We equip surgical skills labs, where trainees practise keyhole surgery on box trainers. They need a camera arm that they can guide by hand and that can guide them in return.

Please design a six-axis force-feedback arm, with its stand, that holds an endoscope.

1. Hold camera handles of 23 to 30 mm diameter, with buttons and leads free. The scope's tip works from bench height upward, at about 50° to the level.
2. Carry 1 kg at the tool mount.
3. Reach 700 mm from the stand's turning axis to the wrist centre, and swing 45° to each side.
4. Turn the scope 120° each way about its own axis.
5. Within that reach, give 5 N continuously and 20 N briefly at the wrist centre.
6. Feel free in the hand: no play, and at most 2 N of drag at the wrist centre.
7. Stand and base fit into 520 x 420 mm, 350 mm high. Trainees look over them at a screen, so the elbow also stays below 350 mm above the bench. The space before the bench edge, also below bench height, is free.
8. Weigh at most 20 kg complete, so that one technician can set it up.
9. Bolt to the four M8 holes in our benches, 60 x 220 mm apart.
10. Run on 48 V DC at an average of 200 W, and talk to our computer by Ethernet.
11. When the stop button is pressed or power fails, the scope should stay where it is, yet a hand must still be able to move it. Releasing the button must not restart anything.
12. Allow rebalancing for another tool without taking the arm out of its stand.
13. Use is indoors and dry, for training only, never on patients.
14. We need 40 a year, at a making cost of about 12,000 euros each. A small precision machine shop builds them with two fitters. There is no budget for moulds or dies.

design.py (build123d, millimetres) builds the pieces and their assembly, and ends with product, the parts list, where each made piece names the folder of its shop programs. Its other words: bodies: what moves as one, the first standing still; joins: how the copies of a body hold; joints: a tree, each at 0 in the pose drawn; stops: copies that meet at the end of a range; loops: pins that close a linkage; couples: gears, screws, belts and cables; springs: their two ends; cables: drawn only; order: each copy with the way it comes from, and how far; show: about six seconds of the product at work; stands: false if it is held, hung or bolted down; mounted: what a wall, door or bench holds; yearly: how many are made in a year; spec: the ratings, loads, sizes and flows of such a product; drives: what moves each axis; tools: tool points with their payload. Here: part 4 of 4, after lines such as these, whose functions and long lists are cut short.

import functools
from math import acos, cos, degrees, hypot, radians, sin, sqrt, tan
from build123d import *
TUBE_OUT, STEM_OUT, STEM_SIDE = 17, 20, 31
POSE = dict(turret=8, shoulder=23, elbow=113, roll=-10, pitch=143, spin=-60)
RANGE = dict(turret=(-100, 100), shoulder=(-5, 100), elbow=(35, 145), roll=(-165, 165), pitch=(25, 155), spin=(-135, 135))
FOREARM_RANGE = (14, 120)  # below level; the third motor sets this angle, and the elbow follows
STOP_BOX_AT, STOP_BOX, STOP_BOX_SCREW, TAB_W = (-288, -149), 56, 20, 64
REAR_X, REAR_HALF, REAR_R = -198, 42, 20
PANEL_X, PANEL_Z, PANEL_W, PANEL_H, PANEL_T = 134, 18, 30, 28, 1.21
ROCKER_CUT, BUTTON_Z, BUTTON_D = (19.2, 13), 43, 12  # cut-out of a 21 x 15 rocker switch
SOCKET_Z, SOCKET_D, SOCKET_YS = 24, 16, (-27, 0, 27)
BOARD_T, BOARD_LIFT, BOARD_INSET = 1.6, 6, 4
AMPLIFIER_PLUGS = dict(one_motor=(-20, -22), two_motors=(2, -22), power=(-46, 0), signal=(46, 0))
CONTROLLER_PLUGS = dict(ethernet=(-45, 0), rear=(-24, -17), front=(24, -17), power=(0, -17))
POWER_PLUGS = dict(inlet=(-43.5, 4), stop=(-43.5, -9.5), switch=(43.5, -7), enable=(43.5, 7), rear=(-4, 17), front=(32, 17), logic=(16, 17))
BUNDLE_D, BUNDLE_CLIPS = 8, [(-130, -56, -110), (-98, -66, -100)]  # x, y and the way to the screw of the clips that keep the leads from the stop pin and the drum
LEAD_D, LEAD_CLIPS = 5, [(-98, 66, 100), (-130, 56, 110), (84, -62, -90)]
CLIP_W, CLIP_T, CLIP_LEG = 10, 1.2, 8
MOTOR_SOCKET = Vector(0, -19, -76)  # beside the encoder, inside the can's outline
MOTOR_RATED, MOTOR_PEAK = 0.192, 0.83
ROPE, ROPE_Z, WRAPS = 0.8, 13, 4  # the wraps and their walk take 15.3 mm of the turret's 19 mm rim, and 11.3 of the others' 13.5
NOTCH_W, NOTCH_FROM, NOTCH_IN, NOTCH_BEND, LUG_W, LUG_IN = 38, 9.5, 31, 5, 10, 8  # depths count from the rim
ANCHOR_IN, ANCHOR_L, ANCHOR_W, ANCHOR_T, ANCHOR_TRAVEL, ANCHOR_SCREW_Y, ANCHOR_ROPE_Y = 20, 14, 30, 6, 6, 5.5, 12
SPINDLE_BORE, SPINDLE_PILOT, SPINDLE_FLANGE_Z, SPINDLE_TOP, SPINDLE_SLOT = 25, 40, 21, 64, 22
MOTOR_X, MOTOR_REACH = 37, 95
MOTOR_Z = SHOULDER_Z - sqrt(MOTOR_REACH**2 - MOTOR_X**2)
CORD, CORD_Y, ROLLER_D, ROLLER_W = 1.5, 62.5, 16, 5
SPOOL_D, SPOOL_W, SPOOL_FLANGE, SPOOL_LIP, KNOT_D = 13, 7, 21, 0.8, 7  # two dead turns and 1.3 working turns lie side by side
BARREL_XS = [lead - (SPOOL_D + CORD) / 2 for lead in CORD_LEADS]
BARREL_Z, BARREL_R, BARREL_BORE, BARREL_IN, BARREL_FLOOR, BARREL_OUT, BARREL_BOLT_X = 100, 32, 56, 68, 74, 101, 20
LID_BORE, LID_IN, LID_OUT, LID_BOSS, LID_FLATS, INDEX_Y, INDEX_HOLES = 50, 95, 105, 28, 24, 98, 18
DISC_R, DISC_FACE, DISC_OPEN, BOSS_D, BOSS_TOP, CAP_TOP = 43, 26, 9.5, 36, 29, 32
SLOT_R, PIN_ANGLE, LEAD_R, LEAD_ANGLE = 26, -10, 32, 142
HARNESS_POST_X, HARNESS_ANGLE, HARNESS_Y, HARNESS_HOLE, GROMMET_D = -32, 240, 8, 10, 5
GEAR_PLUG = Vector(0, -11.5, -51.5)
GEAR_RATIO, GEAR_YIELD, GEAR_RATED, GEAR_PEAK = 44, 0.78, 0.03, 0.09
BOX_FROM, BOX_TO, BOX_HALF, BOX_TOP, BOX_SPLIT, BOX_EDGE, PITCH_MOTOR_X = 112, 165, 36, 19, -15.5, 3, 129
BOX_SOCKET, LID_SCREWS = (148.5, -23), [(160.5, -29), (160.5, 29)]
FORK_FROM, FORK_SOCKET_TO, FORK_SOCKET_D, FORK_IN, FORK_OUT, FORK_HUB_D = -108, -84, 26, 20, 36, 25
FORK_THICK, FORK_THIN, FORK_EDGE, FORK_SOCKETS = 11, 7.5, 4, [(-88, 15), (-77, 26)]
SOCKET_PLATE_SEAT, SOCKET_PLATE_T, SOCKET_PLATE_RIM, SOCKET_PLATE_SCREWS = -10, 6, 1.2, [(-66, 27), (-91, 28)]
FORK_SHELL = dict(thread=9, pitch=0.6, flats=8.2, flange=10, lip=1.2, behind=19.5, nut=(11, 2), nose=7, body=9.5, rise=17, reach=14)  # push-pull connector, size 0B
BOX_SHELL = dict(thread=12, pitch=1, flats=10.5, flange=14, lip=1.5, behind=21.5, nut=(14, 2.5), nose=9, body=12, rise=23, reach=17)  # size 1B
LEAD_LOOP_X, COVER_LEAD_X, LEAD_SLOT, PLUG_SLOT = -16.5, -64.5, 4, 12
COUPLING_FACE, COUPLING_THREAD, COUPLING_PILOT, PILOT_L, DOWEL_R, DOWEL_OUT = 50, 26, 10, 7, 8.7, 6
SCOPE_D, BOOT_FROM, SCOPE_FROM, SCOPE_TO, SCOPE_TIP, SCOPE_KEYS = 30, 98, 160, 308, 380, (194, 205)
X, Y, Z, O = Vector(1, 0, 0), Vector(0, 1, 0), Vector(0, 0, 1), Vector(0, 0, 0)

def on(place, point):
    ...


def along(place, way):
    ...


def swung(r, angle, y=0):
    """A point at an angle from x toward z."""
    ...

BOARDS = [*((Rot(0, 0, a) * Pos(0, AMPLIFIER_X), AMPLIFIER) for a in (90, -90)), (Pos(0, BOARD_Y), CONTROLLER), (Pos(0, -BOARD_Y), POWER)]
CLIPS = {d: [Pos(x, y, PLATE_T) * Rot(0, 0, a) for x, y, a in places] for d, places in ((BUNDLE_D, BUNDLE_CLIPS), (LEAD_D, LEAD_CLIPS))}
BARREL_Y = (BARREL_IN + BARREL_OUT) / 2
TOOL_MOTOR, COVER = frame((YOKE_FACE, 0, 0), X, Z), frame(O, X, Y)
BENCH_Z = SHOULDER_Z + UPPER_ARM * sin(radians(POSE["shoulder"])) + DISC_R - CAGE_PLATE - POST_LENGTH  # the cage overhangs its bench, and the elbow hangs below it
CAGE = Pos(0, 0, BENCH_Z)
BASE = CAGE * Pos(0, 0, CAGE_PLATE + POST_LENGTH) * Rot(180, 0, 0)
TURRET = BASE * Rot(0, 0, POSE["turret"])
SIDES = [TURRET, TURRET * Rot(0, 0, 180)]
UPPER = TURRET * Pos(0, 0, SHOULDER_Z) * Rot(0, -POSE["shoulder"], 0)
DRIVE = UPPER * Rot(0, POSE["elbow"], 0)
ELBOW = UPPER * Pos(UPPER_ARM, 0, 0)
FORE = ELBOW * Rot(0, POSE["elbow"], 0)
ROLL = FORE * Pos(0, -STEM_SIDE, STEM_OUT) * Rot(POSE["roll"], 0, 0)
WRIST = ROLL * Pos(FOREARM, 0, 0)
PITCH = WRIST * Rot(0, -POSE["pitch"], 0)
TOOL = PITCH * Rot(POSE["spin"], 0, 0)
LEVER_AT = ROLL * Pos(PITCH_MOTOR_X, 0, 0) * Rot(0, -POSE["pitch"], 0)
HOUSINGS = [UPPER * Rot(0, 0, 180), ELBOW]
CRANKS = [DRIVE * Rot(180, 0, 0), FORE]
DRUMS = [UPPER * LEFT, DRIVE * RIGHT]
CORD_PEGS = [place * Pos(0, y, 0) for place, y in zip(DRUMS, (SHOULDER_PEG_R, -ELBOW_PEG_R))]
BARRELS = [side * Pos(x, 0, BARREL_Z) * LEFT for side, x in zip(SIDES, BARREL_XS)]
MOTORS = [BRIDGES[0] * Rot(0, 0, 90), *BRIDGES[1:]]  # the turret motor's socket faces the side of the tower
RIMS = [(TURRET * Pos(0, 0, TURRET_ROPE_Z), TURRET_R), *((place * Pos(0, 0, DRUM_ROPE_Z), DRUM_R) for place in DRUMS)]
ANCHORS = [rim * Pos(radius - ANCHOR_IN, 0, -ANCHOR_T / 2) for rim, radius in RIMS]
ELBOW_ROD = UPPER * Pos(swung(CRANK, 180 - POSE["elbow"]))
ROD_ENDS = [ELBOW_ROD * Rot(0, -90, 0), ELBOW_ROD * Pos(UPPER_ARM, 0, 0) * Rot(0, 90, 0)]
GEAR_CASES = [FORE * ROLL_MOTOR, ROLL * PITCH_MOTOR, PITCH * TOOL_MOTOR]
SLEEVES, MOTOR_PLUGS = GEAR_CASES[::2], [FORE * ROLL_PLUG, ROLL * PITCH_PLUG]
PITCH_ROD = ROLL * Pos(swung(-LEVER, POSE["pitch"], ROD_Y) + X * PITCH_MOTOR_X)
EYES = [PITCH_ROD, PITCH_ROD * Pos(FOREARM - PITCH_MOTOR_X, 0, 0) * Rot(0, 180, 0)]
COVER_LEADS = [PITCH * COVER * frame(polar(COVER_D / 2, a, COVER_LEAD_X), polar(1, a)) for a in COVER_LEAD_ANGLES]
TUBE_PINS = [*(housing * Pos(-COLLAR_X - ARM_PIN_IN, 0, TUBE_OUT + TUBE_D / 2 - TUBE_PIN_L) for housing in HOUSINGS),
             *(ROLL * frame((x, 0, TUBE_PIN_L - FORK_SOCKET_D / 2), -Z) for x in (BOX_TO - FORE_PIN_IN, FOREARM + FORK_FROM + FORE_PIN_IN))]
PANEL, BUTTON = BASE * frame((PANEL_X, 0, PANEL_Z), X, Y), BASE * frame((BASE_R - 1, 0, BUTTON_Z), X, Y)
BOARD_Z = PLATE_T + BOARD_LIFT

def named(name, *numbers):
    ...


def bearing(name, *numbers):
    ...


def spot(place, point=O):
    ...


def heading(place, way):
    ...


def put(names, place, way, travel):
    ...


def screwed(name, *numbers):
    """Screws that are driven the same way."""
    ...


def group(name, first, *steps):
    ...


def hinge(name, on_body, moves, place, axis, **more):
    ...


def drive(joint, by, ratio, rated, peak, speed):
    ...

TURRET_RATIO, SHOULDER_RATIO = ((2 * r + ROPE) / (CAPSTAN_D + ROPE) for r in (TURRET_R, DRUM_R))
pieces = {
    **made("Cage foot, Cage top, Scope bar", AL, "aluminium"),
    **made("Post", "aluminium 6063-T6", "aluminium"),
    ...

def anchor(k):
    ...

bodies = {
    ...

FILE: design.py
    **{f"{name} balancer": named("Spring arbor", k) + named("Arbor clip", k) + named("Arbor bearing inner", 2 * k - 1, 2 * k) for k, name in ((1, "shoulder"), (2, "elbow"))},
    "upper arm": [*(copy for name in ("Joint housing", "Harness post", "Harness screw", "Tube pin") for copy in named(name, 1, 2)), "Trunnion-1", "Elbow plate-1", "Arm tube-1", "Harness grommet-1", *named("Plate screw", *range(1, 11)),
                  "Joint bearing inner-1", *named("Joint bearing outer", 3, 4, 5, 6), "Shoulder drum-1", "End washer-1", "Shaft screw-1", "Cord peg-1", "Cord roller-1", "Cord peg screw-1", *anchor(2)],
    "elbow drive": ["Drive shaft-1", "Shaft spacer-1", "Crank-1", "Crank pin-1", "Crank screw-1", "Rod end ball-1", *named("Joint bearing inner", 2, 3, 4), "Elbow drum-1", "Joint shim-1",
                    "End washer-2", "Shaft screw-2", "Cord peg-2", "Cord roller-2", "Cord peg screw-2", *anchor(3)],
    "elbow rod": ["Elbow rod-1", *named("Rod end", 1, 2), "Rod nut-1"],
    "forearm": ["Forearm root-1", "Elbow shaft-1", "Elbow cap-1", "Crank-2", "Crank pin-2", "Crank screw-2", "Rod end ball-2", *named("Joint bearing inner", 5, 6), *named("Shaft screw", 3, 4), "Joint shim-2", "Elbow stop pin-1", "Elbow buffer-1", "Lead sleeve-1",
                "Gear motor case-1", *named("Gear motor screw", 1, 2, 3), "Motor plug-1", "Plug screw-1", "Stem-1", "Sleeve pin-1", *named("Sleeve screw", 1, 2, 3), *named("Roll bearing outer", 1, 2)],
    "fork": ["Wrist box-1", "Gear motor output-1", "Roll shaft-1", "Roll set screw-1", *named("Roll bearing inner", 1, 2), "Stem spacer-1", "Shaft screw-5", "Roll stop pin-1", "Box lid-1", *named("Box lid screw", 1, 2), "Gear motor case-2",
             *named("Gear motor screw", 4, 5, 6), "Motor plug-2", "Plug screw-2", "Lever bearing outer-1", "Forearm tube-1", *named("Tube pin", 3, 4), "Fork-1", *named("Pitch bearing outer", 1, 2),
             "Pitch stop pin-1", "Pitch buffer-1", "Box socket-1", "Box socket nut-1", "Box plug-1", "Socket plate-1",
             *(copy for name in ("Socket plate screw", "Wrist socket", "Wrist socket nut", "Wrist plug") for copy in named(name, 1, 2))],
    "motor lever": ["Motor lever-1", "Gear motor output-2", "Lever bearing inner-1", "Lever screw-1", "Lever set screw-1", "Eye screw-1", "Eye bearing inner-1"],
    "pitch rod": ["Pitch rod-1", *named("Rod eye", 1, 2), *named("Eye bearing outer", 1, 2)],
    "barrel": ["Yoke-1", "Wrist lever-1", "Pitch shim-1", "Yoke screw-1", "Eye screw-2", "Eye bearing inner-2", *named("Pitch bearing inner", 1, 2), "Motor cover-1", "Gear motor case-3", *named("Gear motor screw", 7, 8, 9),
               "Nose-1", "Sleeve pin-2", *named("Motor cover screw", 1, 2), *named("Lead grommet", 1, 2), *named("Sleeve screw", 4, 5, 6), *named("Roll bearing outer", 3, 4)],
    "tool": ["Coupling hub-1", "Gear motor output-3", "Tool shaft-1", "Roll set screw-2", *named("Roll bearing inner", 3, 4), "Nose spacer-1", "Shaft screw-6", "Roll stop pin-2", "Coupling dowel-1", "Collar-1", "Tool plug-1", "Tool block-1",
             "Block screw-1", "Scope bar-1", *named("Bar screw", 1, 2), "Ball knob-1", *named("Scope clamp", 1, 2), *named("Clamp screw", 1, 2), *named("Clamp foot screw", 1, 2, 3, 4),
             "Endoscope body-1", "Endoscope boot-1", "Endoscope shaft-1"],
}

joins = [
    *([f"Cover insert-{k}", "Base cover-1", "glue"] for k in range(1, 5)),
    ["Switch panel-1", "Skirt-1", "glue"], ["Switch body-1", "Switch panel-1", "snap"],
    *([f"{kind} plug-{k}", f"{kind} socket-{k}", "press"] for kind, count in (("Rear", 3), ("Box", 1), ("Wrist", 2)) for k in range(1, count + 1)),  # held by their own latches
    ["Turret stop pin-1", "Turret drum-1", "press"], ["Elbow stop pin-1", "Forearm root-1", "press"], ["Elbow buffer-1", "Elbow stop pin-1", "press"], ["Coupling dowel-1", "Tool plug-1", "press"],
    ["Roll stop pin-1", "Wrist box-1", "press"], ["Roll stop pin-2", "Coupling hub-1", "press"], ["Pitch stop pin-1", "Fork-1", "press"], ["Pitch buffer-1", "Pitch stop pin-1", "press"],
    *([f"Tube pin-{k}", seat_in, "press"] for k, seat_in in enumerate(("Joint housing-1", "Joint housing-2", "Wrist box-1", "Fork-1"), 1)),
    *([f"{hub}-1", f"{shaft}-1", "press"] for hub, shaft in (("Shoulder drum", "Trunnion"), ("Elbow drum", "Drive shaft"), ("Forearm root", "Elbow shaft"), ("Wrist box", "Roll shaft"), ("Wrist lever", "Yoke"),
                                                             ("Coupling hub", "Tool shaft"), ("Tool block", "Tool plug"))),
    *([f"{a}-{k}", f"{b}-{k}", "press"] for a, b in (("Dowel", "Cheek"), ("Buffer", "Stop post"), ("Crank pin", "Crank")) for k in (1, 2)),
    *([f"Cheek stop pin-{k}", other, "press"] for k in (1, 2, 3, 4) for other in (f"Cheek-{(k + 1) // 2}", f"Buffer-{k + 2}")),
    *([f"{name} bearing outer-{k}", seat_in, "press"] for name, k, seat_in in (
        ("Turret", 1, "Turret hub-1"), ("Turret", 2, "Turret hub-1"), ("Joint", 1, "Cheek-1"), ("Joint", 2, "Cheek-2"), ("Joint", 3, "Joint housing-1"), ("Joint", 4, "Trunnion-1"),
        ("Joint", 5, "Joint housing-2"), ("Joint", 6, "Elbow plate-1"), ("Arbor", 1, "Spring barrel-1"), ("Arbor", 2, "Spring lid-1"), ("Arbor", 3, "Spring barrel-2"), ("Arbor", 4, "Spring lid-2"),
        ("Turret capstan", 1, "Turret bridge-1"), ("Capstan", 1, "Capstan bridge-1"), ("Capstan", 2, "Capstan bridge-2"),
        ("Roll", 1, "Stem-1"), ("Roll", 2, "Stem-1"), ("Roll", 3, "Nose-1"), ("Roll", 4, "Nose-1"), ("Pitch", 1, "Fork-1"), ("Pitch", 2, "Fork-1"), ("Lever", 1, "Wrist box-1"), ("Eye", 1, "Rod eye-1"), ("Eye", 2, "Rod eye-2"))),
    *(["Arm tube-1", f"Joint housing-{k}", "glue"] for k in (1, 2)), *(["Pitch rod-1", f"Rod eye-{k}", "glue"] for k in (1, 2)),
    ["Forearm tube-1", "Wrist box-1", "glue"], ["Forearm tube-1", "Fork-1", "glue"],
    ["Turret capstan bearing inner-1", "Turret capstan-1", "glue"],  # removable retaining compound
    ["Sleeve pin-1", "Forearm root-1", "press"], ["Sleeve pin-2", "Yoke-1", "press"],
    ["Harness grommet-1", "Joint housing-2", "press"], ["Lead sleeve-1", "Forearm root-1", "press"], *([f"Lead grommet-{k}", "Motor cover-1", "press"] for k in (1, 2)),  # the lead inside spreads each in its hole
]


def motor_unit(k, capstan):
    place = MOTORS[k - 1]
    return group(f"motor {k}", named("Motor stator", k) + named("Motor rotor", k), put(capstan, place, Z, 30), screwed("Capstan screw", k))


def gear_unit(k, shaft, screw):
    return group(f"gear motor {k}", named("Gear motor case", k) + named("Gear motor output", k), put(shaft, GEAR_CASES[k - 1], Z, 20), screwed("Roll set screw", screw))


def sleeve_unit(name, k):
    return group(name.lower(), f"{name}-1", put(bearing("Roll", 2 * k - 1), SLEEVES[k - 1], -Z, 30), put(f"{name} spacer-1", SLEEVES[k - 1], Z, 60), put(bearing("Roll", 2 * k), SLEEVES[k - 1], Z, 15))


def anchor_steps(k):
    """The rope is made to length with its stops, which go in before the anchor is locked."""
    place = ANCHORS[k - 1]
    return [group(f"anchor {k}", f"Rope anchor-{k}", put(named("Rope stop", 2 * k - 1, 2 * k), place, -X, 10)), put(f"@anchor {k}", place, Z, 20), screwed("Tension screw", k), screwed("Anchor screw", 2 * k - 1, 2 * k)]


def side_units(k):
    """Cheek, drum, bridge and balancer of one side of the turret."""
    side, wheel, barrel = SIDES[k - 1], DRUMS[k - 1], BARRELS[k - 1]
    return [
        group(f"cheek {k}", f"Cheek-{k}", put(bearing("Joint", k), side, Y, 15), put(named("Cheek stop pin", 2 * k - 1, 2 * k), side, Y, 15), put(named("Buffer", 2 * k + 1, 2 * k + 2), side, Y, 15),
              put(f"Dowel-{k}", side, -Z, 15), put(named("Dome standoff", 2 * k - 1, 2 * k), side, Y, 15)),
        group(f"drum {k}", ("Shoulder drum-1", "Elbow drum-1")[k - 1], put(f"Cord peg-{k}", wheel, Z, 10), put(f"Cord roller-{k}", wheel, Z, 10), screwed("Cord peg screw", k), *anchor_steps(k + 1)),
        group(f"bridge {k}", f"Capstan bridge-{k}", put(bearing("Capstan", k), side, Y, 12)),
        group(f"spring lid {k}", f"Spring lid-{k}", put(bearing("Arbor", 2 * k), barrel, Z, 12)),
        group(f"balancer {k}", f"Spring barrel-{k}", put(bearing("Arbor", 2 * k - 1), barrel, -Z, 12), put(f"Spring arbor-{k}", barrel, -Z, 50), put(f"Spiral spring-{k}", barrel, Z, 40),
              put(f"@spring lid {k}", barrel, Z, 40), screwed("Spring lid screw", k), put(f"Arbor clip-{k}", barrel, -X, 15)),
    ]


def side_steps(k):
    side = SIDES[k - 1]
    return [put(f"@drum {k}", side, Y, 25), put(f"End washer-{k}", side, Y, 10), screwed("Shaft screw", k), {"put": named("Shoulder rope", k), "in_place": "wound"},
            {"put": [f"@bridge {k}"], "path": [list(along(side, move)) for move in (Y * 26, -X * 6, Z * 40)]}, screwed("Bridge screw", 2 * k - 1, 2 * k),
            {"put": [f"@balancer {k}"], "path": [list(along(side, move)) for move in (Z * 5, Y * 10, Z * 160)]}, screwed("Barrel screw", 2 * k - 1, 2 * k)]


def crank_units(k, shaft, bearing_number):
    housing, crank = HOUSINGS[k - 1], CRANKS[k - 1]
    return [group(f"crank {k}", shaft, put(f"Crank-{k}", crank, Y, 70), put(f"Crank pin-{k}", crank, Z, 30)),
            group(f"housing {k}", f"Joint housing-{k}", put(bearing("Joint", bearing_number), housing, -Y, 45), put(f"Harness post-{k}", housing, -Y, 45), screwed("Harness screw", k),
                  put(f"@crank {k}", housing, -Y, 90), put(f"Joint shim-{k}", housing, -Y, 25))]


WORLD = Pos(O)
order = [
    {"put": named("Base plate")},
    put(named("Board standoff", *range(1, 17)), BASE, Z, 15),
    put(["Amplifier board-1", "Wrist amplifier board-1", "Controller board-1", "Power board-1"], BASE, Z, 20), screwed("Board screw"),
    put(named("Bundle clip", 1, 2) + named("Lead clip", 1, 2, 3), BASE, Z, 20), screwed("Clip screw"),
    put(named("Motor pillar", 1, 2) + named("Stop post", 1, 2), BASE, Z, 20), screwed("Post screw"), put(named("Buffer", 1, 2), BASE, Z, 15),
    put(["Grip left-1", "Grip right-1"], BASE, Z, 20), screwed("Grip screw"),
    *map(motor_unit, (1, 2, 3), ("Turret capstan-1", "Capstan-1", "Capstan-2")),
    group("turret bridge", "Turret bridge-1", put(bearing("Turret capstan", 1), BASE, -Z, 12)),
    group("turret drive", "Motor plate-1", put("@motor 1", BASE, Z, 70), screwed("Motor screw", 1, 2, 3, 4), put("@turret bridge", BASE, -Z, 60), screwed("Turret bridge screw")),
    put("@turret drive", BASE, Z, 60), screwed("Pillar screw"),
    group("skirt", "Skirt-1", put("Switch panel-1", PANEL, Z, 10), put(["Switch body-1", "Switch rocker-1"], PANEL, Z, 25), put("Enable button-1", BUTTON, Z, 25), put("Button nut-1", BUTTON, -Z, 20),
          put(named("Rear socket", 1, 2, 3), BASE, -X, 20), put(named("Socket nut", 1, 2, 3), BASE, X, 15), put("Plug guard-1", BASE, -X, 20), screwed("Guard screw")),
    put("@skirt", BASE, Z, 180),  # its leads are plugged in while the boards lie open
    *crank_units(1, "Drive shaft-1", 3), *side_units(1), *side_units(2),
    group("trunnion", "Trunnion-1", put(bearing("Joint", 4), UPPER, -Y, 15)),
    group("shoulder", "@housing 1", put(["Rod end-1", "Rod end ball-1"], UPPER, X, 100), screwed("Crank screw", 1),
          put("@trunnion", UPPER, Y, 30), screwed("Plate screw", 1, 2, 3, 4, 5), put("Shaft spacer-1", UPPER, -Y, 40), put("@cheek 1", TURRET, Y, 35), put("@cheek 2", TURRET, -Y, 35)),
    group("hub", "Turret hub-1", put(bearing("Turret", 1), BASE, -Z, 20), put("Turret spacer-1", BASE, Z, 30), put(bearing("Turret", 2), BASE, Z, 20)),
    group("turret", "Spindle-1", put("@hub", BASE, Z, 50), put("Lock nut-1", BASE, Z, 20), put("Turret drum-1", BASE, Z, 20), screwed("Hub screw"), put("Turret stop pin-1", BASE, -Z, 25),
          *anchor_steps(1), put("@shoulder", BASE, Z, 20), screwed("Cheek screw"),
          put("@motor 2", TURRET, -Y, 130), screwed("Motor screw", 5, 6, 7, 8), put("@motor 3", TURRET, Y, 130), screwed("Motor screw", 9, 10, 11, 12), *side_steps(1), *side_steps(2)),
    put("@turret", BASE, Z, 170), screwed("Spindle screw"), {"put": named("Turret rope"), "in_place": "wound"},
    put("Dome left-1", BASE, Z, 200), screwed("Dome screw", 1, 2), put("Dome right-1", BASE, Z, 200), screwed("Dome screw", 3, 4),
    group("cover", "Base cover-1", put(named("Cover insert", 1, 2, 3, 4), BASE, -Z, 15)),
    # Pegs, spring lids and rope tensioners are reached in the cage: the cover sinks onto the foot, and with the shoulder at 90 and the turret at either 90, that side's dome half drops through the bay.
    put("@cover", BASE, Z, 240), screwed("Cover screw"),
    group("elbow rod", "Elbow rod-1", put("Rod nut-1", UPPER, X, 20)),
    put("@elbow rod", UPPER, X, 100), put("Arm tube-1", UPPER, X, 380), put("Tube pin-1", TUBE_PINS[0], Z, 12), put(["Rod end-2", "Rod end ball-2"], UPPER, X, 30),
    *crank_units(2, "Elbow shaft-1", 5), put("@housing 2", UPPER, X, 90), put("Tube pin-2", TUBE_PINS[1], Z, 12), screwed("Crank screw", 2), put("Harness grommet-1", ELBOW, swung(1, HARNESS_ANGLE), 12),
    group("elbow plate", "Elbow plate-1", put(bearing("Joint", 6), UPPER, Y, 15)),
    put("@elbow plate", UPPER, -Y, 30), screwed("Plate screw", 6, 7, 8, 9, 10), put("Elbow cap-1", UPPER, Y, 12), screwed("Shaft screw", 3),
    gear_unit(1, "Roll shaft-1", 1), sleeve_unit("Stem", 1),
    group("root", "Forearm root-1", put(["Elbow stop pin-1", "Lead sleeve-1"], FORE, Y, 20), put("Elbow buffer-1", FORE, Y, 15), put("Sleeve pin-1", FORE, X, 25), put("@gear motor 1", FORE, -X, 160), screwed("Gear motor screw", 1, 2, 3), put("@stem", FORE, X, 90),
          *(screwed("Sleeve screw", k) for k in (1, 2, 3)), put("Motor plug-1", FORE, -X, 10), screwed("Plug screw", 1)),
    put("@root", FORE, -Y, 30), screwed("Shaft screw", 4),
    group("box", "Wrist box-1", put("Roll stop pin-1", ROLL, -X, 15)),
    put("@box", ROLL, X, 20), screwed("Shaft screw", 5), put(["Gear motor case-2", "Gear motor output-2"], ROLL, -Y, 90), screwed("Gear motor screw", 4, 5, 6), put("Motor plug-2", ROLL, -Y, 10),
    screwed("Plug screw", 2), put(bearing("Lever", 1), ROLL, Y, 15), put("Motor lever-1", ROLL, Y, 15), screwed("Lever screw"), screwed("Lever set screw"), put("Forearm tube-1", ROLL, X, 25), put("Tube pin-3", ROLL, -Z, 15),
    group("box lid", "Box lid-1", put("Box socket-1", ROLL, -Z, 25), put("Box socket nut-1", ROLL, Z, 25)),
    put("@box lid", ROLL, -Z, 25), screwed("Box lid screw"),
    group("fork", "Fork-1", put(bearing("Pitch", 1), ROLL, -Y, 12), put(bearing("Pitch", 2), ROLL, Y, 12), put("Pitch stop pin-1", ROLL, -Y, 15), put("Pitch buffer-1", ROLL, -Y, 10)),
    group("sockets", "Socket plate-1", put(named("Wrist socket", 1, 2), ROLL, -Z, 25), put(named("Wrist socket nut", 1, 2), ROLL, Z, 20)),
    put("@fork", ROLL, X, 25), put("Tube pin-4", ROLL, -Z, 12), put("@sockets", ROLL, -Z, 25), screwed("Socket plate screw"),
    gear_unit(3, "Tool shaft-1", 2), sleeve_unit("Nose", 2),
    group("motor cover", "Motor cover-1", *(put(f"Lead grommet-{k}", place, Z, 8) for k, place in enumerate(COVER_LEADS, 1))),
    group("barrel", "Yoke-1", put("Sleeve pin-2", PITCH, X, 30), put("@gear motor 3", PITCH, -X, 90), screwed("Gear motor screw", 7, 8, 9), put("@nose", PITCH, X, 50), *(screwed("Sleeve screw", k) for k in (4, 5, 6)),
          put("@motor cover", PITCH, -X, 60), *(screwed("Motor cover screw", k) for k in (1, 2))),
    put("@barrel", ROLL, -Y, 30), put("Pitch shim-1", ROLL, Y, 10), put("Wrist lever-1", ROLL, Y, 15), screwed("Yoke screw"),
    *(group(f"eye {k}", f"Rod eye-{k}", put(bearing("Eye", k), ROLL, Y, 12)) for k in (1, 2)),
    group("pitch rod", "Pitch rod-1", put("@eye 1", ROLL, -X, 15), put("@eye 2", ROLL, X, 15)),
    put("@pitch rod", ROLL, Y, 12), screwed("Eye screw"), put(["Box plug-1", *named("Wrist plug", 1, 2)], ROLL, -Z, 15),
    group("coupling", "Coupling hub-1", put("Roll stop pin-2", TOOL, -X, 15)),
    put("@coupling", TOOL, X, 20), screwed("Shaft screw", 6),
    {"put": named("Cage top"), "from": [0, 0, 1], "travel": 20}, screwed("Mounting screw"), put(named("Post", 1, 2, 3, 4), WORLD, -Z, 20), screwed("Cage screw"),
    put("Cage foot-1", WORLD, -Z, 20), screwed("Foot screw"), put(named("Rear plug", 1, 2, 3), BASE, -X, 20), put(["Stop box-1", "Stop button-1"], WORLD, Z, 20), screwed("Stop box screw"),

    group("bracket", "Tool plug-1", put("Coupling dowel-1", TOOL, -X, 15), put("Collar-1", TOOL, X, 35), put("Tool block-1", TOOL, X, 20), screwed("Block screw"), put("Scope bar-1", TOOL, -Z, 10), screwed("Bar screw"),
          put("Ball knob-1", TOOL, -Z, 12), put(named("Scope clamp", 1, 2), TOOL, Z, 15), screwed("Clamp foot screw")),
    put("@bracket", TOOL, X, 20), put(["Endoscope body-1", "Endoscope boot-1", "Endoscope shaft-1"], TOOL, X, 160), put(named("Clamp screw", 1, 2), TOOL, -Z, 25),
]


# Electrics
#   48 V, 15 A from an outside supply: rear plug 1, power board (15 A fuse, surge clamp), then two rails. Each rear socket uses pins of its own, so a swapped plug does no harm.
#   Drive rail, 48 V: through two 16 A relays in series, which close 0.4 s after a third has begun to charge the rail through a resistor. That third one holds itself: the enable button
#     picks it up, the stop button (rear plug 2) drops all three, and releasing the stop restarts nothing. The controller reads the point between the two, and so finds a welded contact.
#   Logic rail, 48 V: 1 A fuse, rocker switch, relay coils, and converters for the controller and the encoders (5 V), the gate drivers (12 V) and the wrist amplifier (5 V); it stays up in a stop.
#   Amplifier (rear): three four-quadrant bridges with dead time, a 5 A fuse each: turret motor (its own lead), shoulder and elbow motors (leads through the spindle); 1.4 A rated, 6 A peak each,
#     which draws 5 A from the rail; the controller keeps the sum under 15 A. Currents (0.2 V an ampere) and encoders go by the signal lead. In a stop the lower switches short the motors;
#     switched off or in a power cut, three relays on the gate drivers' 12 V fall back and do so. At 1 rad/s that brakes shoulder and elbow with 0.9 N m, and the turret with 1.5.
#   Wrist amplifier (front): 2 A fuse, a converter to 36 V, three three-phase drivers with their own current trip: roll motor (roll lead), pitch and tool motors (wrist harness, box plug, fork plugs); 0.7 A rated,
#     2.2 A peak each, sensed at 0.6 V an ampere. Encoders share the motors' leads; a five-pole serial lead goes to the controller, whose supply plug has four poles. In a stop or a power cut, relays fall back and short the windings.
#   After switching on, a short current aligns each brushless rotor, and each axis is led to one of its stops, which sets its count. Host: Ethernet, rear plug 3. No holding brakes, no fan.
def cable(d, *legs, finish="black rubber", bend=3.3, goes_on_in=None):
    """Straight runs between corners (body, place, points), each rounded to a radius of bend diameters, or as much as its runs allow."""
    owners, corners = zip(*((body, on(place, p)) for body, place, *points in legs for p in points))
    runs = [b - a for a, b in zip(corners, corners[1:])]
    needs = [0, *(bend * d * tan(radians(a.get_angle(b)) / 2) for a, b in zip(runs, runs[1:])), 0]
    shares = [min(1, run.length / (a + b + 0.01)) for run, a, b in zip(runs, needs, needs[1:])]
    cuts = [0, *(need * min(a, b) for need, a, b in zip(needs[1:], shares, shares[1:])), 0]
    through = []
    for k, run in enumerate(runs):
        way = run.normalized()
        ends = [(owners[k], corners[k] + way * cuts[k]), (owners[k + 1], corners[k + 1] - way * cuts[k + 1])]
        for body, p in ends if run.length - cuts[k] - cuts[k + 1] > 1 else [ends[k == len(runs) - 1]]:
            if not through or (p - Vector(through[-1][1])).length > 0.5:
                through.append([body, spot(WORLD, p), heading(WORLD, way)])
    return {"d": d, "finish": finish, "through": through[:-1] + goes_on_in["through"] if goes_on_in else through}


def plug(number, at, over=0):
    return on(BOARDS[number][0], Vector(at) + Z * (BOARD_Z + BOARD_T + over))


def down_to(number, at, arch=None):
    return [plug(number, at, arch or ARCH), plug(number, at)]


def clipped(clip_d, clips, d, angle=0):
    """Through clips on the base plate; where several leads share them, each lies against the band at its own angle from the screw."""
    return [on(clip, swung((clip_d - d) / 2, angle, y) + Z * (clip_d / 2 + CLIP_T)) for clip in clips for y in (-CLIP_W, CLIP_W)]


def bundled(d, angle):
    return clipped(BUNDLE_D, CLIPS[BUNDLE_D], d, angle)


def spindle_way(number, at, y):
    """From a plug on an amplifier's edge through the spindle's slot and up its bore."""
    start = plug(number, at, 3)
    side = 1 if start.X > 0 else -1
    return ("frame", BASE, start, start - X * side * 4, (side * 34, y, 13.5), (side * 3, y, 13.5), (side * 3, y, SPINDLE_TOP))


def tangent(start, centre, r):
    """Where a cord from start meets a spool."""
    run = start - centre
    return centre + run.normalized().rotate(Axis.Y, degrees(acos(r / run.length))) * r


def rope_end(body, rim, radius, side):
    """From the rim round the corner of the notch to its stop in the anchor."""
    centre = Vector(sqrt((radius - NOTCH_BEND)**2 - (ANCHOR_ROPE_Y + ROPE / 2 + NOTCH_BEND)**2), side * (ANCHOR_ROPE_Y + ROPE / 2 + NOTCH_BEND))
    spokes = [centre.normalized(), (centre.normalized() - Y * side).normalized(), -Y * side]
    run = [(centre + spoke * (NOTCH_BEND + ROPE / 2), spoke.rotate(Axis.Z, -90 * side)) for spoke in spokes] + [(Vector(radius - ANCHOR_IN - ANCHOR_L / 2 + 1, side * ANCHOR_ROPE_Y), -X)]
    return {"d": ROPE, "finish": "steel", "through": [[body, spot(rim, p), heading(rim, way)] for p, way in run]}


def balance_cord(body, name, side, x, peg):
    """Creep-free braided HMPE of 2.4 kN; its spliced eye round the roller and its turns on the spool are left out."""
    roller = on(side.inverse() * peg, (0, 0, CORD_Y))
    leaves = tangent(roller, Vector(x, CORD_Y, BARREL_Z), (SPOOL_D + CORD) / 2)
    return cable(CORD, (body, side, roller + (leaves - roller).normalized() * (ROLLER_D + CORD) / 2), (f"{name} balancer", side, leaves), finish="white plastic")


ARCH, REAR_IN, PLUG_END = 20, REAR_X + 12, 36
BIG_PLUG = Vector(*AMPLIFIER_PLUGS["two_motors"])
BOX_PLUG = Vector(*BOX_SOCKET, -BOX_TOP - BOX_SHELL["rise"]) - X * BOX_SHELL["reach"]
FORK_PLUGS = [Vector(x + FORK_SHELL["reach"], y, SOCKET_PLATE_SEAT - SOCKET_PLATE_T - FORK_SHELL["rise"]) for x, y in FORK_SOCKETS]
BOX_TAIL = Vector(*BOX_SOCKET, BOX_SHELL["behind"] - BOX_TOP)
FORK_TAILS = [Vector(x, y, SOCKET_PLATE_SEAT - SOCKET_PLATE_T + FORK_SHELL["behind"]) for x, y in FORK_SOCKETS]
TOOL_PLUGS = [on(TOOL_MOTOR, GEAR_PLUG + (side * 5, 1.2, 0)) for side in (-1, 1)]
TOOL_LEADS = [  # windings and encoder of the tool motor, from their grommets to the fork
    cable(3.5, ("barrel", COVER_LEADS[0], -Z * 3, Z * 2, Z * 24), ("fork", WRIST, (40, 30, -70), (0, 32, -62), FORK_PLUGS[1] + X * 30, FORK_PLUGS[1]), bend=12),
    cable(3.5, ("barrel", COVER_LEADS[1], -Z * 3, Z * 2, Z * 14), ("barrel", PITCH, (-24, -19, 21), (LEAD_LOOP_X, -31, 0), (-20, -31, -22), (-26, -2, -29), (-26, 22, -15), (-25, 22, 10)),
          ("fork", WRIST, FORK_PLUGS[0] + X * 50, FORK_PLUGS[0]), bend=6)]
HARNESS_EXIT = swung(DISC_R, HARNESS_ANGLE, HARNESS_Y)
BRAIDED_SLEEVE = cable(7.5, ("upper arm", ELBOW, HARNESS_EXIT, (-32, 8, -66)), ("forearm", FORE, (62, -4, -94), (109, -22, -95), (80, -46, -44)), ("fork", ROLL, BOX_PLUG - X * 48, BOX_PLUG), bend=3.2)
SCOPE_LEAD_TOP = [(60, -96, 304), (-50, -100, 311), (-125, -100, 305)]

cables = [
    cable(4, ("frame", BASE, (REAR_IN, SOCKET_YS[0], SOCKET_Z), (-173, SOCKET_YS[0], SOCKET_Z), (-155, -47, 17), *bundled(4, 30), (-62, -65, 37.6), *down_to(3, POWER_PLUGS["inlet"]))),
    cable(3, ("frame", BASE, (REAR_IN, 0, SOCKET_Z), (-168, 0, SOCKET_Z), (-162, -42, 12.7), *bundled(3, 270), (-76, -71, 12.7), (-58, -77, 32.6), *down_to(3, POWER_PLUGS["stop"], 15))),
    cable(LEAD_D, ("frame", BASE, *down_to(2, CONTROLLER_PLUGS["ethernet"], 17)[::-1], (-67, 68, 34.6), *clipped(LEAD_D, CLIPS[LEAD_D][:2], LEAD_D), (-155, 46, 15), (-173, SOCKET_YS[2], SOCKET_Z),
                   (REAR_IN, SOCKET_YS[2], SOCKET_Z)), finish="grey plastic"),
    cable(2.5, ("frame", BASE, *down_to(3, POWER_PLUGS["switch"], 15)[::-1], (57, -71, 32.6), *clipped(LEAD_D, CLIPS[LEAD_D][2:], 2.5), (112, -63, 13.7), (106.5, 0, PANEL_Z), (115.2, 0, PANEL_Z))),
    cable(2.5, ("frame", BASE, *down_to(3, POWER_PLUGS["enable"], 15)[::-1], (57, -61, 32.6), *clipped(LEAD_D, CLIPS[LEAD_D][2:], 2.5, 180), (108, -61, 13.7), (109, 0, BUTTON_Z), (118, 0, BUTTON_Z))),
    cable(3.5, ("frame", BASE, *down_to(3, POWER_PLUGS["rear"])[::-1], *down_to(0, AMPLIFIER_PLUGS["power"])), finish="red plastic"),
    cable(3.5, ("frame", BASE, *down_to(3, POWER_PLUGS["front"])[::-1], (52, -25, 37.6), *down_to(1, AMPLIFIER_PLUGS["power"])), finish="red plastic"),
    cable(2.5, ("frame", BASE, *down_to(3, POWER_PLUGS["logic"])[::-1], (-46, -28, 37.6), (-46, 28, 37.6), *down_to(2, CONTROLLER_PLUGS["power"]))),
    cable(3.5, ("frame", BASE, *down_to(2, CONTROLLER_PLUGS["rear"])[::-1], *down_to(0, AMPLIFIER_PLUGS["signal"])), finish="grey plastic"),
    cable(3.5, ("frame", BASE, *down_to(2, CONTROLLER_PLUGS["front"])[::-1], (52, 25, 37.6), *down_to(1, AMPLIFIER_PLUGS["signal"])), finish="grey plastic"),
    cable(3.5, ("frame", MOTORS[0], MOTOR_SOCKET, MOTOR_SOCKET - Y * 13), ("frame", BASE, (-141, -42, 100), (-150, -45, 17), *bundled(3.5, 155), (-60, -63, 22), (-43, -36, 24), (-44, -20, 20.6),
                                                                           plug(0, AMPLIFIER_PLUGS["one_motor"], 3))),
    *(cable(3.5, spindle_way(0, BIG_PLUG + X * side * 4, side * 5), ("turret", place, (5, -4, 122), (MOTOR_X, -14, 122), (MOTOR_X, -28, MOTOR_Z + 24)), ("turret", motor, MOTOR_SOCKET - Y * 5, MOTOR_SOCKET))
      for side, place, motor in zip((1, -1), SIDES, MOTORS[1:])),
    cable(3, spindle_way(1, AMPLIFIER_PLUGS["one_motor"], 7.5), ("turret", TURRET, (0, 13, 122), (-28, 17, 150)),
          ("upper arm", UPPER, (-22, 16, 21), (10, 16, 21), (48, 15, 15), (80, 13, 10)), ("upper arm", ELBOW, (-90, 6, 3), (-28, 2, 3), (-19, 2, -19), (17, 2, -25)),
          ("forearm", FORE, swung(LEAD_R, LEAD_ANGLE, 2), swung(LEAD_R, LEAD_ANGLE, -STEM_SIDE - GEAR_PLUG.Y))),
    cable(5, spindle_way(1, BIG_PLUG, -1), ("turret", TURRET, (-2, 9, 118), (-36, 18, 146)),
          ("upper arm", UPPER, (-30, 17, 27), (12, 16.5, 27), (50, 16, 21), (90, 14, 17)), ("upper arm", ELBOW, (-90, 11, 6), (-12, 8, 4), HARNESS_EXIT), goes_on_in=BRAIDED_SLEEVE),
    BRAIDED_SLEEVE,
    cable(2, ("fork", ROLL, BOX_TAIL, BOX_TAIL + Z * 9.5), ("fork", GEAR_CASES[1], GEAR_PLUG - Y * 4.5, GEAR_PLUG)),
    *(cable(2, ("fork", ROLL, BOX_TAIL + Y * side, (BOX_SOCKET[0], BOX_SOCKET[1] + side, 12 - side), (144.5, -13, 12 - side), (144.5, 0, -side), (BOX_TO, 0, -side)), ("fork", WRIST, (FORK_FROM, 0, -side), *way, tail))
      for side, tail, way in zip((1.1, -1.1), FORK_TAILS, ([(-91, 0, 0), (-89, 12, 6.5)], [(-89, 0, 3), (-86, 14, 7.3), (-80, 23, 7.3)]))),
    *TOOL_LEADS,
    cable(2, ("barrel", PITCH, TOOL_PLUGS[0], (-59.5, 6, -12.5), (-65, -6, -12), (-66, -4, 0)), ("barrel", COVER_LEADS[0], -Z * 8, -Z * 3), goes_on_in=TOOL_LEADS[0]),  # their cores, on to the motor's socket
    cable(2, ("barrel", PITCH, TOOL_PLUGS[1], (-60.5, 6, 13)), ("barrel", COVER_LEADS[1], -Z * 11, -Z * 3), goes_on_in=TOOL_LEADS[1]),
    *map(balance_cord, ("upper arm", "elbow drive"), ("shoulder", "elbow"), SIDES, BARREL_XS, CORD_PEGS),
    *(rope_end(body, *rim, side) for body, rim in zip(("turret", "upper arm", "elbow drive"), RIMS) for side in (-1, 1)),
    cable(6, ("frame", BASE, (REAR_X - PLUG_END, SOCKET_YS[0], SOCKET_Z), (-275, SOCKET_YS[0], SOCKET_Z)), ("frame", CAGE, (-400, 27, 150), (-450, 27, 3 - BENCH_Z), (-500, 27, 3 - BENCH_Z)), bend=10),
    cable(4, ("frame", BASE, (REAR_X - PLUG_END, 0, SOCKET_Z), (-275, 0, SOCKET_Z)), ("frame", CAGE, (STOP_BOX_AT[0], -10, 20), (STOP_BOX_AT[0], STOP_BOX_AT[1] + STOP_BOX / 2, 20)), bend=8),
    cable(5, ("frame", BASE, (REAR_X - PLUG_END, SOCKET_YS[2], SOCKET_Z), (-265, SOCKET_YS[2], SOCKET_Z)), ("frame", CAGE, (-370, -27, 160), (-440, -40, 2.5 - BENCH_Z), (-500, -40, 2.5 - BENCH_Z)), finish="grey plastic", bend=10),
    *(cable(d, ("tool", TOOL, (BOOT_FROM + 34, *at_boot)), ("barrel", PITCH, *along_tool), ("fork", WRIST, off_wrist),
            ("frame", CAGE, (290 + 3 * s, -25, 315 - 4 * s), (236 + 7 * s, 0, 220), (236 + 7 * s, 10, 118), (204 + 7 * s, 30, 122), (204, 30 + s, 250), (130, -20 + s, 306),
             *((x, y + s, z) for x, y, z in SCOPE_LEAD_TOP), (-215, -70 + s, 306), (-330, -60 + s, 150), (-410, -70 + s, 3 - BENCH_Z), (-500, -70 + s, 3 - BENCH_Z)), finish=finish, bend=20)
      for d, finish, s, at_boot, along_tool, off_wrist in (  # the endoscope's light and video leads
          (5, "grey plastic", 0, (6.5, 4.5), [(92, 19, -9), (52, 22, -16), (14, 20, -17), (-16, 30, -22), (-20, 31, 8)], (2, 31, -48)),
          (4.5, "black rubber", 6, (-8, 0.5), [(92, -9, 19), (52, -17, 22), (8, -12, 22)], (-4, 8, -48)))),
]

product = {
    "name": "Six-axis force-feedback arm in a cage, with endoscope bracket",
    "yearly": 40,
    "pieces": pieces,
    "bodies": bodies,
    "joins": joins,
    "joints": [
        hinge("turret", "frame", "turret", TURRET, Z), hinge("shoulder", "turret", "upper arm", UPPER, -Y), hinge("elbow", "upper arm", "forearm", FORE, Y),
        hinge("roll", "forearm", "fork", ROLL, X), hinge("pitch", "fork", "barrel", PITCH, -Y), hinge("spin", "barrel", "tool", TOOL, X),
        hinge("elbow drive", "turret", "elbow drive", DRIVE, Y, range=[a - POSE["elbow"] + POSE["shoulder"] for a in FOREARM_RANGE]),
        hinge("elbow rod", "elbow drive", "elbow rod", ELBOW_ROD, Y),
        hinge("motor lever", "fork", "motor lever", LEVER_AT, -Y), hinge("pitch rod", "motor lever", "pitch rod", PITCH_ROD, Y),
        *(hinge(f"{name} motor", on_body, f"{name} motor", place, Z) for name, on_body, place in zip(("turret", "shoulder", "elbow"), ("frame", "turret", "turret"), MOTORS)),
        *(hinge(f"{name} balancer", "turret", f"{name} balancer", barrel * Pos(0, 0, BARREL_Y), Z) for name, barrel in zip(("shoulder", "elbow"), BARRELS)),
    ],
    "stops": [{"joint": name, "at": end - POSE[name], "between": pair} for name, pair in (("roll", ["Roll stop pin-1", "Stem-1"]), ("pitch", ["Yoke-1", "Pitch buffer-1"]), ("spin", ["Roll stop pin-2", "Nose-1"])) for end in RANGE[name]],
    "loops": [{"between": ["elbow rod", "forearm"], "at": spot(ROD_ENDS[1]), "axis": heading(UPPER, Y)},
              {"between": ["pitch rod", "barrel"], "at": spot(EYES[1]), "axis": heading(ROLL, Y)}],
    "couples": [
        {"follows": "turret motor", "drive": "turret", "between": ["Turret capstan-1", "Turret drum-1"], "belt": "Turret rope-1", "crossed": True},
        {"follows": "shoulder motor", "drive": "shoulder", "between": ["Capstan-1", "Shoulder drum-1"], "belt": "Shoulder rope-1", "crossed": True},
        {"follows": "elbow motor", "drive": "elbow drive", "between": ["Capstan-2", "Elbow drum-1"], "belt": "Shoulder rope-2", "crossed": True},
        {"follows": "shoulder balancer", "drive": "shoulder", "ratio": -3.2, "cable": True},  # the cord pays out as the peg swings; both ratios are means over the range
        {"follows": "elbow balancer", "drive": "elbow drive", "ratio": 2.1, "cable": True},
    ],
    "springs": [{"copy": f"Spiral spring-{k}", "from": ["turret", spot(barrel, (-LID_BORE / 2 - 2, 0, BARREL_Y))], "to": [f"{name} balancer", spot(barrel, (3, 0, BARREL_Y))]}
                for k, name, barrel in zip((1, 2), ("shoulder", "elbow"), BARRELS)],
    "drives": [  # the balancers carry links and tool: with the pegs in the holes for the load, they leave the shoulder 0.15 and the elbow 0.7 N m at most
        drive("turret", ["Motor stator-1", "Motor rotor-1"], TURRET_RATIO, MOTOR_RATED, MOTOR_PEAK, 140),
        drive("shoulder", ["Motor stator-2", "Motor rotor-2"], SHOULDER_RATIO, MOTOR_RATED, MOTOR_PEAK, 180),
        drive("elbow drive", ["Motor stator-3", "Motor rotor-3"], SHOULDER_RATIO, MOTOR_RATED, MOTOR_PEAK, 180),
        *(drive(name, [f"Gear motor case-{k}", f"Gear motor output-{k}"], GEAR_RATIO * GEAR_YIELD, GEAR_RATED, GEAR_PEAK, 600) for k, name in enumerate(("roll", "pitch", "spin"), 1)),
    ],
    "tools": [{"on": "Coupling hub-1", "at": spot(TOOL, X * COUPLING_FACE), "payload_kg": 1}],
    "cables": cables,
    "order": order,
    "show": [
        {"move": {"shoulder": -18, "elbow drive": 6, "pitch": 8}, "seconds": 1},
        {"move": {"turret": -35, "roll": 30, "pitch": -20}, "seconds": 1.2},
        {"move": {"turret": 30, "shoulder": -4, "elbow drive": -36, "roll": -30, "pitch": -70, "spin": -60}, "seconds": 1.5},
        {"move": {"spin": 90}, "seconds": 1},
        {"move": {name: 0 for name in ("turret", "shoulder", "elbow drive", "roll", "pitch", "spin")}, "seconds": 1.3},
    ],
    "stands": False,
    "mounted": ["Cage foot-1"],
    "spec": {"grams": 17300, "volts": 48, "watts": 200},  # 12 kg of arm, and an estimate of 5.3 kg for cage, bracket, scope and stop box
}
